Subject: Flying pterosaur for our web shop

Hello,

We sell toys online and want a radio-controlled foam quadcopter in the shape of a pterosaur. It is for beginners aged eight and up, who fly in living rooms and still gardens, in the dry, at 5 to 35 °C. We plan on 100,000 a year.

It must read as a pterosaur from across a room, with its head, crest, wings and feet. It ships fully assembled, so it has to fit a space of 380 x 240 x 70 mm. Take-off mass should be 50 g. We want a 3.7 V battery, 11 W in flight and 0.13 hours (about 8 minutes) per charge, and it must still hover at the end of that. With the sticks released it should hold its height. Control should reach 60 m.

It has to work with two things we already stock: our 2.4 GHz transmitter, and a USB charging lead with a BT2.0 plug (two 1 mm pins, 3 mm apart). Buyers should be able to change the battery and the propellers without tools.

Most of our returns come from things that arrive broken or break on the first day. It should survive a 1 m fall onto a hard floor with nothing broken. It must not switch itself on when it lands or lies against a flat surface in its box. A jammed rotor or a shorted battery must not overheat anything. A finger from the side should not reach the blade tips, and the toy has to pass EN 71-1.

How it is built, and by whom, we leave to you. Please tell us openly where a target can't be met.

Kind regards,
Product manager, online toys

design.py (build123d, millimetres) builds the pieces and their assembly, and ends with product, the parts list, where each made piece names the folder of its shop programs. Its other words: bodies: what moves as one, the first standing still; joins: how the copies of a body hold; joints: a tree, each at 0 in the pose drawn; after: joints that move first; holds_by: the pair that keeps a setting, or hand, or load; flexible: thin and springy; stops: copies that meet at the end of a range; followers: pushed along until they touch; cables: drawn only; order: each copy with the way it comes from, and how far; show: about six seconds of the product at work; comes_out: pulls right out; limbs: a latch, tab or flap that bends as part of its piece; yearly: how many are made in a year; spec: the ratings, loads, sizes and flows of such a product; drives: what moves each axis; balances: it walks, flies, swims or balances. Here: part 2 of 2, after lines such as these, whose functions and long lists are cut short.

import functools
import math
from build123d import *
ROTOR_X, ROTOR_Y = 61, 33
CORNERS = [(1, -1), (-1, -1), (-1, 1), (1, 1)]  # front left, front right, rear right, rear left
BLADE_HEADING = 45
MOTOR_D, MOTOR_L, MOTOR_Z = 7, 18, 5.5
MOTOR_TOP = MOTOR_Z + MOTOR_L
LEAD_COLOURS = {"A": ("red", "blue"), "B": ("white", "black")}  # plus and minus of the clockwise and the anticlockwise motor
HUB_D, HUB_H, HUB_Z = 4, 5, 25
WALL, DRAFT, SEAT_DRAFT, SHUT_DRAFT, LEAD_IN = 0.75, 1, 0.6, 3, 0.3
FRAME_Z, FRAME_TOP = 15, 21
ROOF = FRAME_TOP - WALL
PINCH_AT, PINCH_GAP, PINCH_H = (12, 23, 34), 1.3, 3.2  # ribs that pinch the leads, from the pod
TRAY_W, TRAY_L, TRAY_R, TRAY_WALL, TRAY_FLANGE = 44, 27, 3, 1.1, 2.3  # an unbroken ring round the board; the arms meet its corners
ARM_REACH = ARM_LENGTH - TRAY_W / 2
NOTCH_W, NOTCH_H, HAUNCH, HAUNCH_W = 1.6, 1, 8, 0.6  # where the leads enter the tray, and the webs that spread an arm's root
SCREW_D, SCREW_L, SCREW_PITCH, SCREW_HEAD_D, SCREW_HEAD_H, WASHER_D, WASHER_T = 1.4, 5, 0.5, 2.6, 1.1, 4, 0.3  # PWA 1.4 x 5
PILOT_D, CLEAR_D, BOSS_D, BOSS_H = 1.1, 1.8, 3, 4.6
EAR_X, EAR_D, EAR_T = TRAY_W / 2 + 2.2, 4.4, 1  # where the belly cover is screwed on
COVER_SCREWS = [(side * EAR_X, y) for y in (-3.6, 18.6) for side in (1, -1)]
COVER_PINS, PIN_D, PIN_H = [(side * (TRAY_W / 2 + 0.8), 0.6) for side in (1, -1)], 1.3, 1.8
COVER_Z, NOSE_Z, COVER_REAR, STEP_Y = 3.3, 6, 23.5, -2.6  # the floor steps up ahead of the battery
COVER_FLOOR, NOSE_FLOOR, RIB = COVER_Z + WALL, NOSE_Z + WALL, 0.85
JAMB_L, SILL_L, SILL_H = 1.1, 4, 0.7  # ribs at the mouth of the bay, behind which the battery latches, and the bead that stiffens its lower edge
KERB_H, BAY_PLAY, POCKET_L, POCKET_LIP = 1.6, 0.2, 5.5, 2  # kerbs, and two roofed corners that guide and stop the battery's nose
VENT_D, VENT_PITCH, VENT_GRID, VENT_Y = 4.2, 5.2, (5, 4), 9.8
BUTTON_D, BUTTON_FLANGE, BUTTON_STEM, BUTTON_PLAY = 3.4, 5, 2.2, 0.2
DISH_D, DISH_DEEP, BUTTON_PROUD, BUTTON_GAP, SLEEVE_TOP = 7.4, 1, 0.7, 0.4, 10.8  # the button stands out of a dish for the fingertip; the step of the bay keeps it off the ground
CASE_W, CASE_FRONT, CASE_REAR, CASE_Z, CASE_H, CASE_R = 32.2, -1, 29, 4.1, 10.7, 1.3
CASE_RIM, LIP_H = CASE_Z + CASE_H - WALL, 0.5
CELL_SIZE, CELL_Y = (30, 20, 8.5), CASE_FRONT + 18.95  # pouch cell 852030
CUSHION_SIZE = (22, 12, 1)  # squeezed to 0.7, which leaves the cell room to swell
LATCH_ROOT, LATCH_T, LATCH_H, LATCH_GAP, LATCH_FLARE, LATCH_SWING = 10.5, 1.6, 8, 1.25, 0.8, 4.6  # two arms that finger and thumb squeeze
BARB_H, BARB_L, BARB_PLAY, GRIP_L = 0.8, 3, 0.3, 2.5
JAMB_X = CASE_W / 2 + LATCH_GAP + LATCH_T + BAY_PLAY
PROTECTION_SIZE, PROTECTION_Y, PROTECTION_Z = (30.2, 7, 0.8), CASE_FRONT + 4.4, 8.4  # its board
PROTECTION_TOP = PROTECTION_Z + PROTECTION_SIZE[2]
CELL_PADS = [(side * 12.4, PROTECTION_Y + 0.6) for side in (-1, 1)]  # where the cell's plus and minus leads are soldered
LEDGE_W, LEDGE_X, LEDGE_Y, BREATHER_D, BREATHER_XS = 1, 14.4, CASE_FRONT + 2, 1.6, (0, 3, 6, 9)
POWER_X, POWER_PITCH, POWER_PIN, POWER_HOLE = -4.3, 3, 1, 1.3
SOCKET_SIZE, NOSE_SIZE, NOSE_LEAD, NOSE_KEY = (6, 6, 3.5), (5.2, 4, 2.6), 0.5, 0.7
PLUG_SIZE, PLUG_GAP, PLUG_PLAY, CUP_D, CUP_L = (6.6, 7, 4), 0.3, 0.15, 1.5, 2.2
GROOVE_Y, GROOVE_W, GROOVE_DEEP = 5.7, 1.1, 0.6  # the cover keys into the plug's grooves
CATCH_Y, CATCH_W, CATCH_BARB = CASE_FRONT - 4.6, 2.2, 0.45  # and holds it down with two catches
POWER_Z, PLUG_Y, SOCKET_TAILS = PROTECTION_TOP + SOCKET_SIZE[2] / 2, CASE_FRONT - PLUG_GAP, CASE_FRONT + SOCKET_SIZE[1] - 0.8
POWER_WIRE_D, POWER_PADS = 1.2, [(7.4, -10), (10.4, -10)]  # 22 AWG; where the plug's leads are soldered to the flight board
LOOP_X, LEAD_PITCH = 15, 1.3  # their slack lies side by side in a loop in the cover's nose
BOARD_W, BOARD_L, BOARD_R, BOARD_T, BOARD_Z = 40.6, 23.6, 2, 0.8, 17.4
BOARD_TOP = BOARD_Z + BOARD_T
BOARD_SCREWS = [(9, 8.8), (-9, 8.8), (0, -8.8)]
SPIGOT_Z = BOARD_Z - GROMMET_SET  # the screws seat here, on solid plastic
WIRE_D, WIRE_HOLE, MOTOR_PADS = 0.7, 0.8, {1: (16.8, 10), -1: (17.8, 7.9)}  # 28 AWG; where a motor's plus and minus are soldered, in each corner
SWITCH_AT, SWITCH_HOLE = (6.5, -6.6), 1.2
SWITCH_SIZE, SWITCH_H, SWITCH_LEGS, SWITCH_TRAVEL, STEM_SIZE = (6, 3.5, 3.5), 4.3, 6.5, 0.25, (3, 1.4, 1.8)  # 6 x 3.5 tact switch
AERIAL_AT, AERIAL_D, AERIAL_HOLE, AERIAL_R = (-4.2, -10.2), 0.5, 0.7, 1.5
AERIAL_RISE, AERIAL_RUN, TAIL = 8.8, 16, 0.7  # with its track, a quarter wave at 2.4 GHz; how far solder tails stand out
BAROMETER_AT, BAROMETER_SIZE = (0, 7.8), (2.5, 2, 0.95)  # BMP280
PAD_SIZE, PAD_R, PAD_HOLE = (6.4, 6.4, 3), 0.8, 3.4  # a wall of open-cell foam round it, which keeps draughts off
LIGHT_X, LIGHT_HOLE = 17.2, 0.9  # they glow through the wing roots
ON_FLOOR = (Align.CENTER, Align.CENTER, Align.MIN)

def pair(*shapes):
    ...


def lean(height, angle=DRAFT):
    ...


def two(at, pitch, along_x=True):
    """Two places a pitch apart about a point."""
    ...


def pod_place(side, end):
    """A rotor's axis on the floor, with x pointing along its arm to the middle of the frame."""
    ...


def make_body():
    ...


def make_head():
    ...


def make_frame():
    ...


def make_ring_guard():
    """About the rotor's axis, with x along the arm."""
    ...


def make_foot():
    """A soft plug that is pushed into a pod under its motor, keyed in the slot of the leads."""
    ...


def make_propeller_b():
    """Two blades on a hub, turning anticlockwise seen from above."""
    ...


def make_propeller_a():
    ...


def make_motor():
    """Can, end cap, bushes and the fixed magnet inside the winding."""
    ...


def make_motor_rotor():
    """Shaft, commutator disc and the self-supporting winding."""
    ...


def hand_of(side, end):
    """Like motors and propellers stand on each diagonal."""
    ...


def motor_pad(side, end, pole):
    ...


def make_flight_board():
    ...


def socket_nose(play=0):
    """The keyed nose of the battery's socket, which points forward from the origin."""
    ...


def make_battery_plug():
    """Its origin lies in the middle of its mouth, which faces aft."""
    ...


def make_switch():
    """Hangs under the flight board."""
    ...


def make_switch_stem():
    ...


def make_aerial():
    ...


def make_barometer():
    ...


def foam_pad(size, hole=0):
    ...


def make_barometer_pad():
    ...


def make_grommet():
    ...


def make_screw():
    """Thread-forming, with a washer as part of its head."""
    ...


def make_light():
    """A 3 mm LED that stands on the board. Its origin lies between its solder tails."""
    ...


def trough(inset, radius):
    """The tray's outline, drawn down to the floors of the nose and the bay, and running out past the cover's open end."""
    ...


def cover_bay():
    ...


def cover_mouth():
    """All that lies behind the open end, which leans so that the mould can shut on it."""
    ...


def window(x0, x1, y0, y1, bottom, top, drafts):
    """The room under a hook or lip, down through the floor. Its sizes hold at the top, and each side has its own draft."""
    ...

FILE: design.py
def cover_windows():
    """The rooms under the roofs of the bay's corners, with their ramps, and under the barbs that hold the plug."""
    cheek, rear = CASE_W / 2 + BAY_PLAY, CASE_FRONT + POCKET_L
    flank, barb = PLUG_SIZE[0] / 2 + PLUG_PLAY, POWER_Z + PLUG_SIZE[2] / 2 + PLUG_PLAY
    with BuildPart() as rooms:
        add(window(cheek - POCKET_LIP - 0.1, cheek, CASE_FRONT, rear + 0.1, COVER_Z, FRAME_Z, (SHUT_DRAFT, SEAT_DRAFT, SEAT_DRAFT, SHUT_DRAFT)))
        with BuildSketch(Plane.YZ.offset(cheek)):
            Polygon((rear - 1.5, FRAME_Z), (rear + 0.1, FRAME_Z), (rear, FRAME_Z + 0.5), align=None)
        extrude(amount=-POCKET_LIP - 0.1)
        mirror(about=Plane.YZ)
        with Locations((POWER_X, 0)):
            add(pair(window(flank - 1, flank, CATCH_Y - 0.1, CATCH_Y + CATCH_W + 0.1, NOSE_Z, barb, (SHUT_DRAFT, SEAT_DRAFT, SHUT_DRAFT, SHUT_DRAFT))))
    return rooms.part


def plug_holder():
    """About the plug's middle plane: a rest, two posts that key into its grooves and are tied to the front wall, and two barbed catches."""
    flank, under, over = PLUG_SIZE[0] / 2 + PLUG_PLAY, *(POWER_Z + k * (PLUG_SIZE[2] / 2 + PLUG_PLAY) for k in (-1, 1))
    groove, wall = PLUG_Y - GROOVE_Y, WALL / 2 - TRAY_L / 2
    with BuildPart() as holder:
        with BuildSketch(Plane.XY.offset(NOSE_FLOOR)):
            with Locations((flank - GROOVE_DEEP, groove)):
                Rectangle(GROOVE_DEEP + 1.4, GROOVE_W - 0.1, align=(Align.MIN, Align.CENTER))
        extrude(amount=over - NOSE_FLOOR, taper=SEAT_DRAFT)
        with BuildSketch(Plane.XY.offset(NOSE_FLOOR)):
            with Locations((flank + 0.1, wall)):
                Rectangle(RIB, groove - wall, align=(Align.MIN, Align.MIN))
            with Locations((0, wall)):
                Rectangle(RIB, STEP_Y - wall, align=(Align.CENTER, Align.MIN))
        extrude(amount=under - NOSE_FLOOR, taper=SEAT_DRAFT)
        with BuildSketch(Plane.XZ.offset(-CATCH_Y)):
            tip = PLUG_SIZE[0] / 2 - CATCH_BARB
            Polygon((flank, NOSE_Z), (flank + RIB + 0.2, NOSE_Z), (flank + RIB - 0.05, over + 1.2), (flank + 0.1, over + 1.2), (tip, over + LEAD_IN), (tip, over), (flank, over), align=None)
        extrude(amount=-CATCH_W)
        mirror(about=Plane.YZ)
    return holder.part


def make_belly_cover():
    front, pin, rear = COVER_SCREWS[0][1], COVER_PINS[0][1], COVER_SCREWS[-1][1]
    kerb, cheek, bore = CASE_W / 2 - lean(CASE_H, SEAT_DRAFT) + BAY_PLAY, CASE_W / 2 + BAY_PLAY, BUTTON_D / 2 + BUTTON_PLAY
    nose = CASE_FRONT + POCKET_L
    with BuildPart() as bay:
        add(cover_bay())
        with BuildSketch(Plane.XY.offset(FRAME_Z)):  # the jambs stay
            with Locations(*two((0, COVER_REAR), 2 * JAMB_X + 4)):
                Rectangle(4, 2 * JAMB_L)
        extrude(amount=COVER_Z - FRAME_Z, taper=-SEAT_DRAFT, mode=Mode.SUBTRACT)
    with BuildPart() as cover:
        add(trough(0, 0.4 + WALL))
        with BuildSketch(Plane.XY.offset(FRAME_Z)):  # ears
            with Locations((0, (front + pin - 0.6) / 2)):
                RectangleRounded(2 * EAR_X + EAR_D, pin - front + EAR_D - 0.6, 1.8)
            with Locations((0, rear)):
                RectangleRounded(2 * EAR_X + EAR_D, EAR_D, 1.8)
        extrude(amount=-EAR_T)
        add(bay.part, mode=Mode.SUBTRACT)
        add(cover_mouth(), mode=Mode.SUBTRACT)
        with BuildSketch(Plane.XY.offset(COVER_Z)):  # sill
            with Locations((0, COVER_REAR + 0.5)):
                RectangleRounded(2 * JAMB_X + 2, SILL_L, 1, align=(Align.CENTER, Align.MAX))
        extrude(amount=-SILL_H, taper=20)
        with Locations(*((x, y, FRAME_Z) for x, y in COVER_PINS)):
            Cylinder(PIN_D / 2, PIN_H - 0.2, align=ON_FLOOR)
        chamfer(cover.edges().group_by(Axis.Z)[-1], LEAD_IN)
        with BuildSketch(Plane.XY.offset(COVER_FLOOR)):  # kerbs that guide the battery, flared at the mouth
            Polygon((kerb, nose - 1), (kerb + RIB, nose - 1), (kerb + RIB, COVER_REAR - 4), (kerb + RIB + 1.2, COVER_REAR - 0.2),
                    (kerb + 1.2, COVER_REAR - 0.2), (kerb, COVER_REAR - 4), align=None)
            mirror(about=Plane.YZ)
        extrude(amount=KERB_H)
        with BuildSketch(Plane.XY.offset(COVER_FLOOR)):  # corners for the battery's nose
            with Locations((cheek - POCKET_LIP - 0.1, CASE_FRONT - RIB - 0.15)):
                Rectangle(POCKET_LIP + RIB + 0.25, POCKET_L + RIB + 0.25, align=(Align.MIN, Align.MIN))
            mirror(about=Plane.YZ)
        extrude(amount=FRAME_Z + RIB - COVER_FLOOR, taper=SEAT_DRAFT)
        with BuildSketch(Plane.XY.offset(COVER_FLOOR)):  # their ties to the walls
            with Locations((cheek, CASE_FRONT + 1.5)):
                Rectangle(TRAY_W / 2 - cheek - WALL + 0.1, RIB, align=(Align.MIN, Align.MIN))
            mirror(about=Plane.YZ)
        extrude(amount=FRAME_Z - EAR_T - COVER_FLOOR, taper=SEAT_DRAFT)
        with Locations((POWER_X, 0)):
            add(plug_holder())
        add(cover_windows(), mode=Mode.SUBTRACT)
        with Locations((*SWITCH_AT, NOSE_FLOOR)):  # sleeve of the button, on the back of its dish
            Cone(bore + RIB + lean(SLEEVE_TOP - NOSE_Z), bore + RIB, SLEEVE_TOP - NOSE_FLOOR, align=ON_FLOOR)
            Cone(DISH_D / 2 + LEAD_IN, bore + RIB - 0.1, DISH_DEEP, align=ON_FLOOR)
        with Locations((*SWITCH_AT, NOSE_Z)):
            Cone(bore, bore + lean(SLEEVE_TOP - NOSE_Z, SEAT_DRAFT), SLEEVE_TOP - NOSE_Z, align=ON_FLOOR, mode=Mode.SUBTRACT)
            Cone(DISH_D / 2, bore + 0.2, DISH_DEEP, align=ON_FLOOR, mode=Mode.SUBTRACT)
        with BuildSketch(Plane.XY.offset(COVER_Z)):  # vents
            with Locations((0, VENT_Y)):
                with GridLocations(VENT_PITCH, VENT_PITCH, *VENT_GRID):
                    Circle(VENT_D / 2)
        extrude(amount=WALL, mode=Mode.SUBTRACT)
        with Locations(*((x, y, FRAME_Z - EAR_T) for x, y in COVER_SCREWS)):
            Cylinder(CLEAR_D / 2, EAR_T, align=ON_FLOOR, mode=Mode.SUBTRACT)
    return cover.part


def make_button():
    """Its flange lies on the sleeve, and its stem ends short of the switch by more than the tolerances between them."""
    top, face = BOARD_Z - SWITCH_H - BUTTON_GAP - SLEEVE_TOP, NOSE_Z - BUTTON_PROUD - SLEEVE_TOP
    tip = BUTTON_D / 2 - lean(-face, SEAT_DRAFT) / 2
    with BuildPart() as button:
        with BuildSketch(Plane.XZ):
            Polygon((0, face), (tip - LEAD_IN, face), (tip, face + LEAD_IN), (BUTTON_D - tip, 0), (BUTTON_FLANGE / 2, 0), (BUTTON_FLANGE / 2, RIB),
                    (BUTTON_STEM / 2 + lean(top, SEAT_DRAFT), RIB), (BUTTON_STEM / 2, top - LEAD_IN), (BUTTON_STEM / 2 - LEAD_IN, top), (0, top), align=None)
        revolve(axis=Axis.Z)
    return button.part


# ---- Battery module

def case_outline(inset=0):
    with BuildSketch() as sketch:
        with Locations((0, (CASE_FRONT + CASE_REAR) / 2)):
            RectangleRounded(CASE_W - 2 * inset, CASE_REAR - CASE_FRONT - 2 * inset, max(CASE_R - inset, 0.3))
    return sketch.sketch


@functools.cache
def case_room():
    """The inside of the battery case, with the mouth for its socket."""
    with BuildPart() as room:
        with BuildSketch(Plane.XY.offset(CASE_RIM)):
            add(case_outline(WALL))
        extrude(amount=CASE_Z + WALL - CASE_RIM, taper=SEAT_DRAFT)
        with BuildSketch(Plane.XY.offset(PROTECTION_TOP)):
            with Locations((POWER_X, CASE_FRONT)):
                Rectangle(SOCKET_SIZE[0] + 0.2, 4 * WALL)
        extrude(amount=CASE_RIM - PROTECTION_TOP, taper=-3 * DRAFT)
    return room.part


def latch():
    """A tapered arm with a ramp, a square barb and a finger pad. Squeezed, it lies against the case before it is overstrained."""
    wall, barb, knee = CASE_W / 2, COVER_REAR - JAMB_L - BARB_PLAY, CASE_REAR - GRIP_L - 2
    inner = wall + LATCH_GAP
    outer = inner + LATCH_T
    with BuildPart() as piece:
        with BuildSketch(Plane.XY.offset(CASE_RIM)):
            Polygon((wall - WALL / 2, LATCH_ROOT - 3.6), (outer, LATCH_ROOT - 1.2), (outer, barb - BARB_L), (outer + BARB_H, barb - 0.6), (outer + BARB_H, barb), (outer, barb),
                    (outer, knee), (outer + LATCH_FLARE, CASE_REAR - GRIP_L), (outer + LATCH_FLARE, CASE_REAR), (inner + LATCH_FLARE, CASE_REAR), (inner + LATCH_FLARE, CASE_REAR - GRIP_L + 0.3),
                    (inner, knee + 0.3), (wall + RIB, LATCH_ROOT), (wall - WALL / 2, LATCH_ROOT - 0.3), align=None)
        extrude(amount=-LATCH_H, taper=SEAT_DRAFT)
    return piece.part


def make_battery_case():
    floor, rib = CASE_Z + WALL, WALL + 0.1
    with BuildPart() as case:
        with BuildSketch(Plane.XY.offset(CASE_RIM)):
            add(case_outline())
        extrude(amount=CASE_Z - CASE_RIM, taper=SEAT_DRAFT)
        chamfer(case.edges().group_by(Axis.Z)[0], LEAD_IN)
        add(pair(latch()))
        add(case_room(), mode=Mode.SUBTRACT)
        with BuildSketch(Plane.XY.offset(floor)):  # wall between the board and the cell
            with Locations((0, PROTECTION_Y + PROTECTION_SIZE[1] / 2 + rib / 2)):
                Rectangle(CASE_W - WALL, rib)
        extrude(amount=PROTECTION_TOP - floor, taper=SEAT_DRAFT)
        with BuildSketch(Plane.XY.offset(floor)):  # ledges under the board
            with Locations(*(p for y in (LEDGE_Y, PROTECTION_Y) for p in two((0, y), 2 * LEDGE_X + 1))):
                Rectangle(LEDGE_W + 0.8, LEDGE_W)
        extrude(amount=PROTECTION_Z - floor, taper=SEAT_DRAFT)
        with Locations(*((x, PROTECTION_Y, CASE_Z) for x in BREATHER_XS)):  # they let the board's heat out
            Cylinder(BREATHER_D / 2, WALL, align=ON_FLOOR, mode=Mode.SUBTRACT)
    return case.part


def make_battery_lid():
    with BuildPart() as lid:
        with BuildSketch(Plane.XY.offset(CASE_RIM)):
            add(case_outline())
        extrude(amount=WALL)
        chamfer(lid.edges().group_by(Axis.Z)[-1], LEAD_IN)
        with BuildSketch(Plane.XY.offset(CASE_RIM)):  # the lip that locates it for the weld
            add(case_outline(WALL))
            add(case_outline(2 * WALL), mode=Mode.SUBTRACT)
            with Locations((POWER_X, CASE_FRONT)):
                Rectangle(SOCKET_SIZE[0] + 0.4, SOCKET_SIZE[1], mode=Mode.SUBTRACT)
        extrude(amount=-LIP_H)
        with BuildSketch(Plane.XY.offset(CASE_RIM)):  # posts that hold the board on its ledges
            with Locations(*two((0, LEDGE_Y), 2 * LEDGE_X)):
                Rectangle(LEDGE_W + 0.2, LEDGE_W + 0.2)
        extrude(amount=PROTECTION_TOP + 0.05 - CASE_RIM, taper=DRAFT)
    return lid.part


def make_cell():
    with BuildPart() as cell:
        Box(*CELL_SIZE, align=ON_FLOOR)
        fillet(cell.edges().filter_by(Axis.X), 1.5)
    return cell.part


def make_cell_cushion():
    return foam_pad(CUSHION_SIZE)


def make_protection_board():
    with BuildPart() as board:
        with BuildSketch():
            with Locations((0, PROTECTION_Y)):
                RectangleRounded(*PROTECTION_SIZE[:2], 0.5)
            with Locations(*two((POWER_X, SOCKET_TAILS), POWER_PITCH), *CELL_PADS):
                Circle(POWER_HOLE / 2, mode=Mode.SUBTRACT)
        extrude(amount=PROTECTION_SIZE[2])
    return board.part


def make_battery_socket():
    """Stands on the protection board. Its origin lies at the root of its nose."""
    with BuildPart() as socket:
        Box(*SOCKET_SIZE, align=(Align.CENTER, Align.MIN, Align.CENTER))
        add(socket_nose())
        chamfer(socket.edges().group_by(Axis.Y)[0], LEAD_IN)
        with BuildSketch(Plane.XZ):
            with Locations(*two((0, 0), POWER_PITCH)):
                Circle(POWER_PIN / 2 + 0.02)
        extrude(amount=NOSE_SIZE[1], mode=Mode.SUBTRACT)
        with BuildSketch(Plane.XY.offset(-SOCKET_SIZE[2] / 2)):
            with Locations(*two((0, SOCKET_TAILS - CASE_FRONT), POWER_PITCH)):
                Circle(POWER_PIN / 2)
        extrude(amount=-PROTECTION_SIZE[2] - TAIL)
    return socket.part


if __name__ == "__main__":
    motor, rotor, foot, guard = make_motor(), make_motor_rotor(), make_foot(), make_ring_guard()
    prop_a, prop_b, screw, grommet, light = make_propeller_a(), make_propeller_b(), make_screw(), make_grommet(), make_light()
    on_axis = lambda corner, z, angle: Location((corner[0] * ROTOR_X, corner[1] * ROTOR_Y, z), (0, 0, angle))
    assembly = Compound(children=[
        Location() * make_frame(),  # Frame-1
        Location() * make_body(),  # Body with wings-1
        Location() * make_head(),  # Head-1
        *[pod_place(*corner) * Pos(0, 0, MOTOR_Z) * motor for corner in CORNERS[0::2]],  # Motor A
        *[pod_place(*corner) * Pos(0, 0, MOTOR_Z) * motor for corner in CORNERS[1::2]],  # Motor B
        *[pod_place(*corner) * Pos(0, 0, MOTOR_Z) * rotor for corner in CORNERS[0::2]],  # Motor rotor A
        *[pod_place(*corner) * Pos(0, 0, MOTOR_Z) * rotor for corner in CORNERS[1::2]],  # Motor rotor B
        *[pod_place(*corner) * foot for corner in CORNERS],  # Foot
        *[on_axis(corner, HUB_Z, BLADE_HEADING) * prop_a for corner in CORNERS[0::2]],  # Propeller A
        *[on_axis(corner, HUB_Z, BLADE_HEADING + 90) * prop_b for corner in CORNERS[1::2]],  # Propeller B
        *[pod_place(*corner) * guard for corner in CORNERS[2:]],  # Ring guard
        Pos(0, 0, BOARD_Z) * make_flight_board(),  # Flight board-1
        *[Pos(x, y, BOARD_Z) * grommet for x, y in BOARD_SCREWS],  # Grommet
        *[Location((x, y, SPIGOT_Z), (180, 0, 0)) * screw for x, y in BOARD_SCREWS],  # Board screw
        Pos(POWER_X, PLUG_Y, POWER_Z) * make_battery_plug(),  # Battery plug-1
        Pos(*SWITCH_AT, BOARD_Z) * make_switch(),  # Switch-1
        Pos(*SWITCH_AT, BOARD_Z) * make_switch_stem(),  # Switch stem-1
        Pos(*AERIAL_AT, BOARD_TOP) * make_aerial(),  # Aerial-1
        Pos(*BAROMETER_AT, BOARD_TOP) * make_barometer(),  # Barometer-1
        Pos(*BAROMETER_AT, FRAME_TOP - PAD_SIZE[2]) * make_barometer_pad(),  # Barometer pad-1
        *[Pos(side * LIGHT_X, 0, BOARD_TOP) * light for side in (1, -1)],  # Light
        Location() * make_belly_cover(),  # Belly cover-1
        Pos(*SWITCH_AT, SLEEVE_TOP) * make_button(),  # Button-1
        *[Location((x, y, FRAME_Z - EAR_T), (180, 0, 0)) * screw for x, y in COVER_SCREWS],  # Cover screw
        Location() * make_battery_case(),  # Battery case-1
        Location() * make_battery_lid(),  # Battery lid-1
        Pos(0, CELL_Y, CASE_Z + WALL) * make_cell(),  # Cell-1
        Pos(0, CELL_Y, CASE_Z + WALL + CELL_SIZE[2]) * make_cell_cushion(),  # Cell cushion-1
        Pos(0, 0, PROTECTION_Z) * make_protection_board(),  # Protection board-1
        Pos(POWER_X, CASE_FRONT, POWER_Z) * make_battery_socket(),  # Battery socket-1
    ])


# ---- Leads

def motor_lead(side, end, pole):
    """From the motor's end cap, up the pod's slot, along the arm's channel, through the tray's notch and up into the board. Pole 1 is plus."""
    place, y, bend = pod_place(side, end), -side * end * pole * WIRE_D / 2, 2.3
    up, high, low = MOTOR_D / 2 + 0.8, ROOF - 2.2, FRAME_Z + NOTCH_H / 2
    way = [((up - 2 * bend, y, MOTOR_Z), (0, 0, -1)), ((up - bend, y, MOTOR_Z - bend), (1, 0, 0)), ((up, y, MOTOR_Z), (0, 0, 1)), ((up, y, high - bend), (0, 0, 1)),
           ((up + bend, y, high), (1, 0, 0)), ((PINCH_AT[-1], y, high), (1, 0, 0)), ((ARM_REACH - 4, y, low), (1, 0, 0)), ((ARM_REACH - 1, y, low), (1, 0, 0))]
    through = [["frame", list((place * Pos(*at)).position), list((Location((0, 0, 0), place.orientation) * Pos(*toward)).position)] for at, toward in way]
    through.append(["frame", [*motor_pad(side, end, pole), BOARD_TOP], [0, 0, 1]])
    return {"d": WIRE_D, "finish": LEAD_COLOURS[hand_of(side, end)][pole < 0] + " plastic", "through": through}


def power_lead(k, colour):
    """From a solder cup of the battery plug, along the cover's front wall, round a loop and up into the board; long enough to snap the plug in with the cover held open."""
    (x, _), pad = two((POWER_X, 0), POWER_PITCH)[k], POWER_PADS[1 - k]
    y, bend = PLUG_Y - PLUG_SIZE[1] - CUP_L + k * LEAD_PITCH, 3 * POWER_WIRE_D
    front, high = y - LEAD_PITCH, BOARD_TOP - bend
    way = [((x, y, POWER_Z), (1, -1, 0)), ((x + POWER_PITCH, front, POWER_Z), (1, 0, 0)), ((LOOP_X, front, high - 2 * bend), (1, 0, 0)), ((LOOP_X + bend, (front + y) / 2, high - bend), (0, 0, 1)),
           ((LOOP_X, y, high), (-1, 0, 0)), ((pad[0] + bend, y, high), (-1, 0, 0)), ((*pad, BOARD_TOP), (0, 0, 1))]
    return {"d": POWER_WIRE_D, "finish": colour + " plastic", "through": [["frame", list(at), list(toward)] for at, toward in way]}


def cell_lead(pad, colour):
    face = CELL_Y - CELL_SIZE[1] / 2
    return {"d": POWER_WIRE_D, "finish": colour + " plastic", "through": [
        ["battery", [pad[0], face, PROTECTION_Z + face - pad[1]], [0, -1, 0]], ["battery", [*pad, PROTECTION_Z], [0, 0, -1]]]}


def copies(name, count):
    return [f"{name}-{k + 1}" for k in range(count)]


def handed(name):
    """The four copies of what comes in two hands, in the order of the corners."""
    return [f"{name} {hand}-{k}" for k in (1, 2) for hand in "AB"]


def moulded(folder, material, finish, **more):
    return {"folder": folder, "material": material, "finish": finish, **more}


ROTORS = ["front left", "front right", "rear right", "rear left"]
MOTORS, MOTOR_ROTORS, PROPELLERS = handed("Motor"), handed("Motor rotor"), handed("Propeller")
# A winding of 0.9 ohm is assumed
MOTOR = "coreless brushed DC motor 0718, 7 x 18 mm, 3.7 V, 52000 rpm free, 4.2 A stalled"
MOTOR_HANDS = {hand: f"{MOTOR}, {way}, {' and '.join(LEAD_COLOURS[hand])} leads" for hand, way in (("A", "clockwise"), ("B", "anticlockwise"))}
SWITCH = "tact switch 6 x 3.5 x 4.3, through-hole, 12 V 50 mA"
SCREW = {"bought": "thread-forming washer-head screw PWA 1.4 x 5, cross recess", "material": "steel", "finish": "zinc steel", "grams": 0.09,
         "threads": [{"male": True, "d": SCREW_D, "pitch": -SCREW_PITCH, "from": [0, 0, 0], "to": [0, 0, -SCREW_L]}]}
LATCHES = {"left latch": 1, "right latch": -1}
PRESSED = BUTTON_GAP + SWITCH_TRAVEL


def flight(turns, seconds):
    """Each rotor's turns since take-off, in its own direction."""
    return {"move": {name: 360 * n * side * end for name, n, (side, end) in zip(ROTORS, turns, CORNERS)}, "seconds": seconds, "steady": True}


product = {
    "name": "Pterosaur foam quadcopter drone, radio-controlled toy",
    "yearly": 100000,
    "pieces": {
        "Frame": moulded("frame", "PA6", "black plastic"),
        "Body with wings": moulded("body", "foam", "#b9272b plastic"),
        "Head": moulded("head", "foam", "#d9ae12 plastic"),
        "Ring guard": moulded("ring_guard", "PP", "black plastic"),
        "Propeller A": moulded("propeller_a", "PP", "#ea2420 plastic"),
        "Propeller B": moulded("propeller_b", "PP", "#26282a plastic"),
        "Foot": moulded("foot", "TPE", "black rubber"),
        "Belly cover": moulded("belly_cover", "PP", "black plastic"),
        "Button": moulded("button", "PP", "black plastic"),
        "Battery case": moulded("battery_case", "PP", "black plastic"),
        "Battery lid": moulded("battery_lid", "PP", "black plastic"),
        "Flight board": {"folder": "flight_board", "material": "FR4", "finish": "green plastic"},
        "Protection board": {"folder": "protection_board", "material": "FR4", "finish": "green plastic"},
        "Aerial": {"folder": "aerial", "material": "copper", "finish": "copper", "flexible": True},
        "Barometer pad": {"folder": "barometer_pad", "material": "foam", "finish": "dark grey foam"},
        "Cell cushion": {"folder": "cell_cushion", "material": "foam", "finish": "dark grey foam"},
        **{f"Motor {hand}": {"bought": name, "material": "steel", "finish": "nickel", "grams": 2.38} for hand, name in MOTOR_HANDS.items()},
        **{f"Motor rotor {hand}": {"bought": name, "material": "steel", "finish": "steel", "grams": 0.5} for hand, name in MOTOR_HANDS.items()},
        "Cell": {"bought": "lithium polymer pouch cell 852030, 3.7 V 0.5 Ah, 25 C, with two welded leads of 22 AWG", "material": "aluminium", "finish": "aluminium", "grams": 10.5},
        "Battery plug": {"bought": "BT2.0 male connector with solder cups, 2 poles, 9 A", "material": "PA6", "finish": "white plastic", "grams": 0.4},
        "Battery socket": {"bought": "BT2.0 female connector with bent tails, 2 poles, 9 A", "material": "PA6", "finish": "white plastic", "grams": 0.25},
        "Barometer": {"bought": "BMP280 air pressure sensor, LGA-8, 3 V", "material": "steel", "finish": "nickel", "grams": 0.005},
        "Switch": {"bought": SWITCH, "material": "PA6", "finish": "black plastic", "grams": 0.13},
        "Switch stem": {"bought": SWITCH, "material": "PA6", "finish": "white plastic", "grams": 0.01},
        "Grommet": {"bought": "silicone damping grommet for a 3.6 mm hole in a 0.8 mm board", "material": "silicone", "finish": "black rubber", "grams": 0.02},
        "Light": {"bought": "LED 3 mm, red, 20 mA", "material": "resin", "finish": "clear", "grams": 0.06},
        "Board screw": SCREW,
        "Cover screw": SCREW,
    },
    "bodies": {
        "frame": ["Frame-1"],
        **{name + " rotor": [rotor, prop] for name, rotor, prop in zip(ROTORS, MOTOR_ROTORS, PROPELLERS)},
        "battery": ["Battery case-1", "Battery lid-1", "Cell-1", "Cell cushion-1", "Protection board-1", "Battery socket-1"],
        "button": ["Button-1"],
        "switch stem": ["Switch stem-1"],
    },
    "joins": [
        ["Body with wings-1", "Frame-1", "glue"],  # the foam takes a contact cement for polypropylene
        ["Head-1", "Body with wings-1", "glue"],
        *[[piece, "Frame-1", "press"] for piece in MOTORS + copies("Foot", 4)],
        *[[guard, "Frame-1", "snap"] for guard in copies("Ring guard", 2)],
        *[[prop, rotor, "press"] for prop, rotor in zip(PROPELLERS, MOTOR_ROTORS)],
        *[[piece, "Flight board-1", "solder"] for piece in [*copies("Light", 2), "Switch-1", "Aerial-1", "Barometer-1"]],
        ["Battery plug-1", "Belly cover-1", "snap"],  # only its two soft leads reach the board, which floats on its grommets
        ["Barometer pad-1", "Frame-1", "glue"],  # stuck under the bridge, which roofs its hole; its dry side presses on the board round the sensor
        ["Cell cushion-1", "Cell-1", "glue"],
        ["Battery lid-1", "Battery case-1", "weld"],
        ["Battery socket-1", "Protection board-1", "solder"],
    ],
    "joints": [
        *[{"name": name, "type": "hinge", "on": "frame", "moves": name + " rotor", "at": [side * ROTOR_X, end * ROTOR_Y, MOTOR_TOP], "axis": [0, 0, 1]}
          for name, (side, end) in zip(ROTORS, CORNERS)],
        {"name": "battery", "type": "slide", "on": "frame", "moves": "battery", "at": [0, 0, CASE_Z], "axis": [0, 1, 0], "range": [0, CASE_REAR - CASE_FRONT + 5],
         "comes_out": True, "after": {name: LATCH_SWING for name in LATCHES}, "holds_by": ["Belly cover-1", "Battery case-1"]},
        {"name": "button", "type": "slide", "on": "frame", "moves": "button", "at": [*SWITCH_AT, NOSE_Z], "axis": [0, 0, 1], "range": [0, PRESSED]},
        {"name": "switch", "type": "slide", "on": "frame", "moves": "switch stem", "at": [*SWITCH_AT, BOARD_Z - SWITCH_H], "axis": [0, 0, 1], "range": [0, SWITCH_TRAVEL],
         "holds_by": ["Switch-1", "Switch stem-1"]},
    ],
    "followers": [{"joint": "switch", "between": ["Switch stem-1", "Button-1"], "toward": -1}],
    "limbs": [{"name": name, "of": "Battery case-1", "at": [side * (CASE_W / 2 + LATCH_GAP + LATCH_T / 2), LATCH_ROOT, CASE_RIM - LATCH_H / 2], "axis": [0, 0, side],
               "range": [0, LATCH_SWING], "box": [[side * (CASE_W / 2 + 3) - 2.5, LATCH_ROOT + 0.2, CASE_Z], [side * (CASE_W / 2 + 3) + 2.5, CASE_REAR + 1, FRAME_Z]]} for name, side in LATCHES.items()],
    "stops": [{"joint": "battery", "at": 0, "between": ["Battery case-1", "Belly cover-1"]}, {"joint": "button", "at": 0, "between": ["Button-1", "Belly cover-1"]}],
    # A rotor lifts about 21.5 g on a full cell (32000 rpm) and 18.5 g at half charge. The craft weighs 57 g and its centre of mass lies about 3.5 mm ahead of the rotors' middle,
    # so in a hover a front rotor carries 15.8 g (28000 rpm, 0.7 mN m, 3.0 V) and a rear one 12.8 g. Only bursts of full throttle, 0.9 mN m, pass the rated torque
    "drives": [{"joint": name, "by": [motor, rotor], "rated": 0.0007, "peak": 0.0027, "speed": 180000}
               for name, motor, rotor in zip(ROTORS, MOTORS, MOTOR_ROTORS)],
    "balances": True,
    # Rails
    #   VBAT  3.0 to 4.2 V from the cell (12.5 A), through the protection board, which trips at about 12 A, the BT2.0 pair (9 A, 15 A in bursts) and two leads to J1; 3.7 A in a hover, 6.1 A at full throttle
    #   +3V0  3.0 V from the regulator U5 on VBAT; 60 mA for controller, radio and sensors
    # Loads and inputs
    #   motors front left, front right, rear right, rear left: VBAT, low-side switches Q1 to Q4 with D1 to D4, two leads along each arm to J2 to J5;
    #     1.15 A in front and 0.97 A behind in a hover, 1.5 A at full throttle, 4.2 A stalled. No plug of this size bears that, so the leads are soldered, by the colours marked on the board
    #   a jammed rotor: the shunts R21 to R24 show it to U1, which takes the gates low within 0.2 s; U1 also lands the craft when the gauge R16, R17 reads a low cell
    #   lights D5 and D6, on the board: VBAT through R13 and R14, switch Q5; 14 mA each
    #   inertial sensor U3 and barometer U4: I2C on the board; radio U2: three-wire bus on the board, wire aerial
    #   button: switch SW1, held for a second, wakes the controller U1 or sends it to sleep
    #   emergency stop: a radio command that takes the four gates low; no brakes, encoders or fans
    #   charging: the battery is taken out and goes on a stock USB charging lead with a BT2.0 plug, which holds the charge controller
    "cables": [
        *[motor_lead(*corner, pole) for corner in CORNERS for pole in (1, -1)],
        power_lead(0, "red"), power_lead(1, "black"),
        cell_lead(CELL_PADS[0], "red"), cell_lead(CELL_PADS[1], "black"),
    ],
    "order": [
        {"put": ["Frame-1"]},
        *[{"put": [motor, rotor], "from": [0, 0, -1], "travel": 30} for motor, rotor in zip(MOTORS, MOTOR_ROTORS)],
        {"put": copies("Foot", 4), "from": [0, 0, -1], "travel": 8},
        {"put": ["Barometer pad-1"], "from": [0, 0, -1], "travel": 12},
        {"group": "electronics", "steps": [
            {"put": ["Flight board-1"]},
            {"put": ["Barometer-1", "Aerial-1", *copies("Light", 2)], "from": [0, 0, 1], "travel": 8},
            {"put": ["Switch-1", "Switch stem-1"], "from": [0, 0, -1], "travel": 8},
            {"put": copies("Grommet", 3), "from": [0, 0, 1], "travel": 8}]},
        {"put": ["@electronics"], "from": [0, 0, -1], "travel": 35},
        {"put": copies("Board screw", 3), "from": [0, 0, -1], "travel": 20},  # the leads of the motors and the battery plug are soldered now, and each motor is run to prove its hand
        {"group": "belly", "steps": [{"put": ["Belly cover-1"]}, {"put": ["Button-1", "Battery plug-1"], "from": [0, 0, 1], "travel": 16}]},
        {"put": ["@belly"], "from": [0, 0, -1], "travel": 20},
        {"put": copies("Cover screw", 4), "from": [0, 0, -1], "travel": 20},
        {"group": "foam", "steps": [{"put": ["Body with wings-1"]}, {"put": ["Head-1"], "from": [0, -1, 0], "travel": 60}]},
        {"put": ["@foam"], "from": [0, 0, 1], "travel": 30},
        {"put": copies("Ring guard", 2), "from": [0, 0, 1], "travel": 20},
        {"put": PROPELLERS, "from": [0, 0, 1], "travel": 12},
        {"group": "battery module", "steps": [
            {"put": ["Battery case-1"]},
            {"group": "protection", "steps": [{"put": ["Protection board-1"]}, {"put": ["Battery socket-1"], "from": [0, 0, 1], "travel": 5}]},
            {"put": ["Cell-1", "@protection"], "from": [0, 0, 1], "travel": 12},  # the cell's leads are soldered to the board before both go in
            {"put": ["Cell cushion-1"], "from": [0, 0, 1], "travel": 5},
            {"put": ["Battery lid-1"], "from": [0, 0, 1], "travel": 8}]},
        {"put": ["@battery module"], "from": [0, 1, 0], "travel": 70},
    ],
    "show": [
        {"move": {"button": PRESSED}, "seconds": 0.3}, {"move": {"button": 0}, "light": True, "seconds": 0.3},
        flight((4, 4, 4, 4), 1.4), flight((7, 7, 9, 9), 1.1), flight((12, 10, 12, 14), 1.1), flight((17, 13, 17, 17), 1.1), flight((18, 14, 18, 18), 0.7),
    ],
    "spec": {"grams": 50, "volts": 3.7, "watts": 11, "run_hours": 0.13},
}
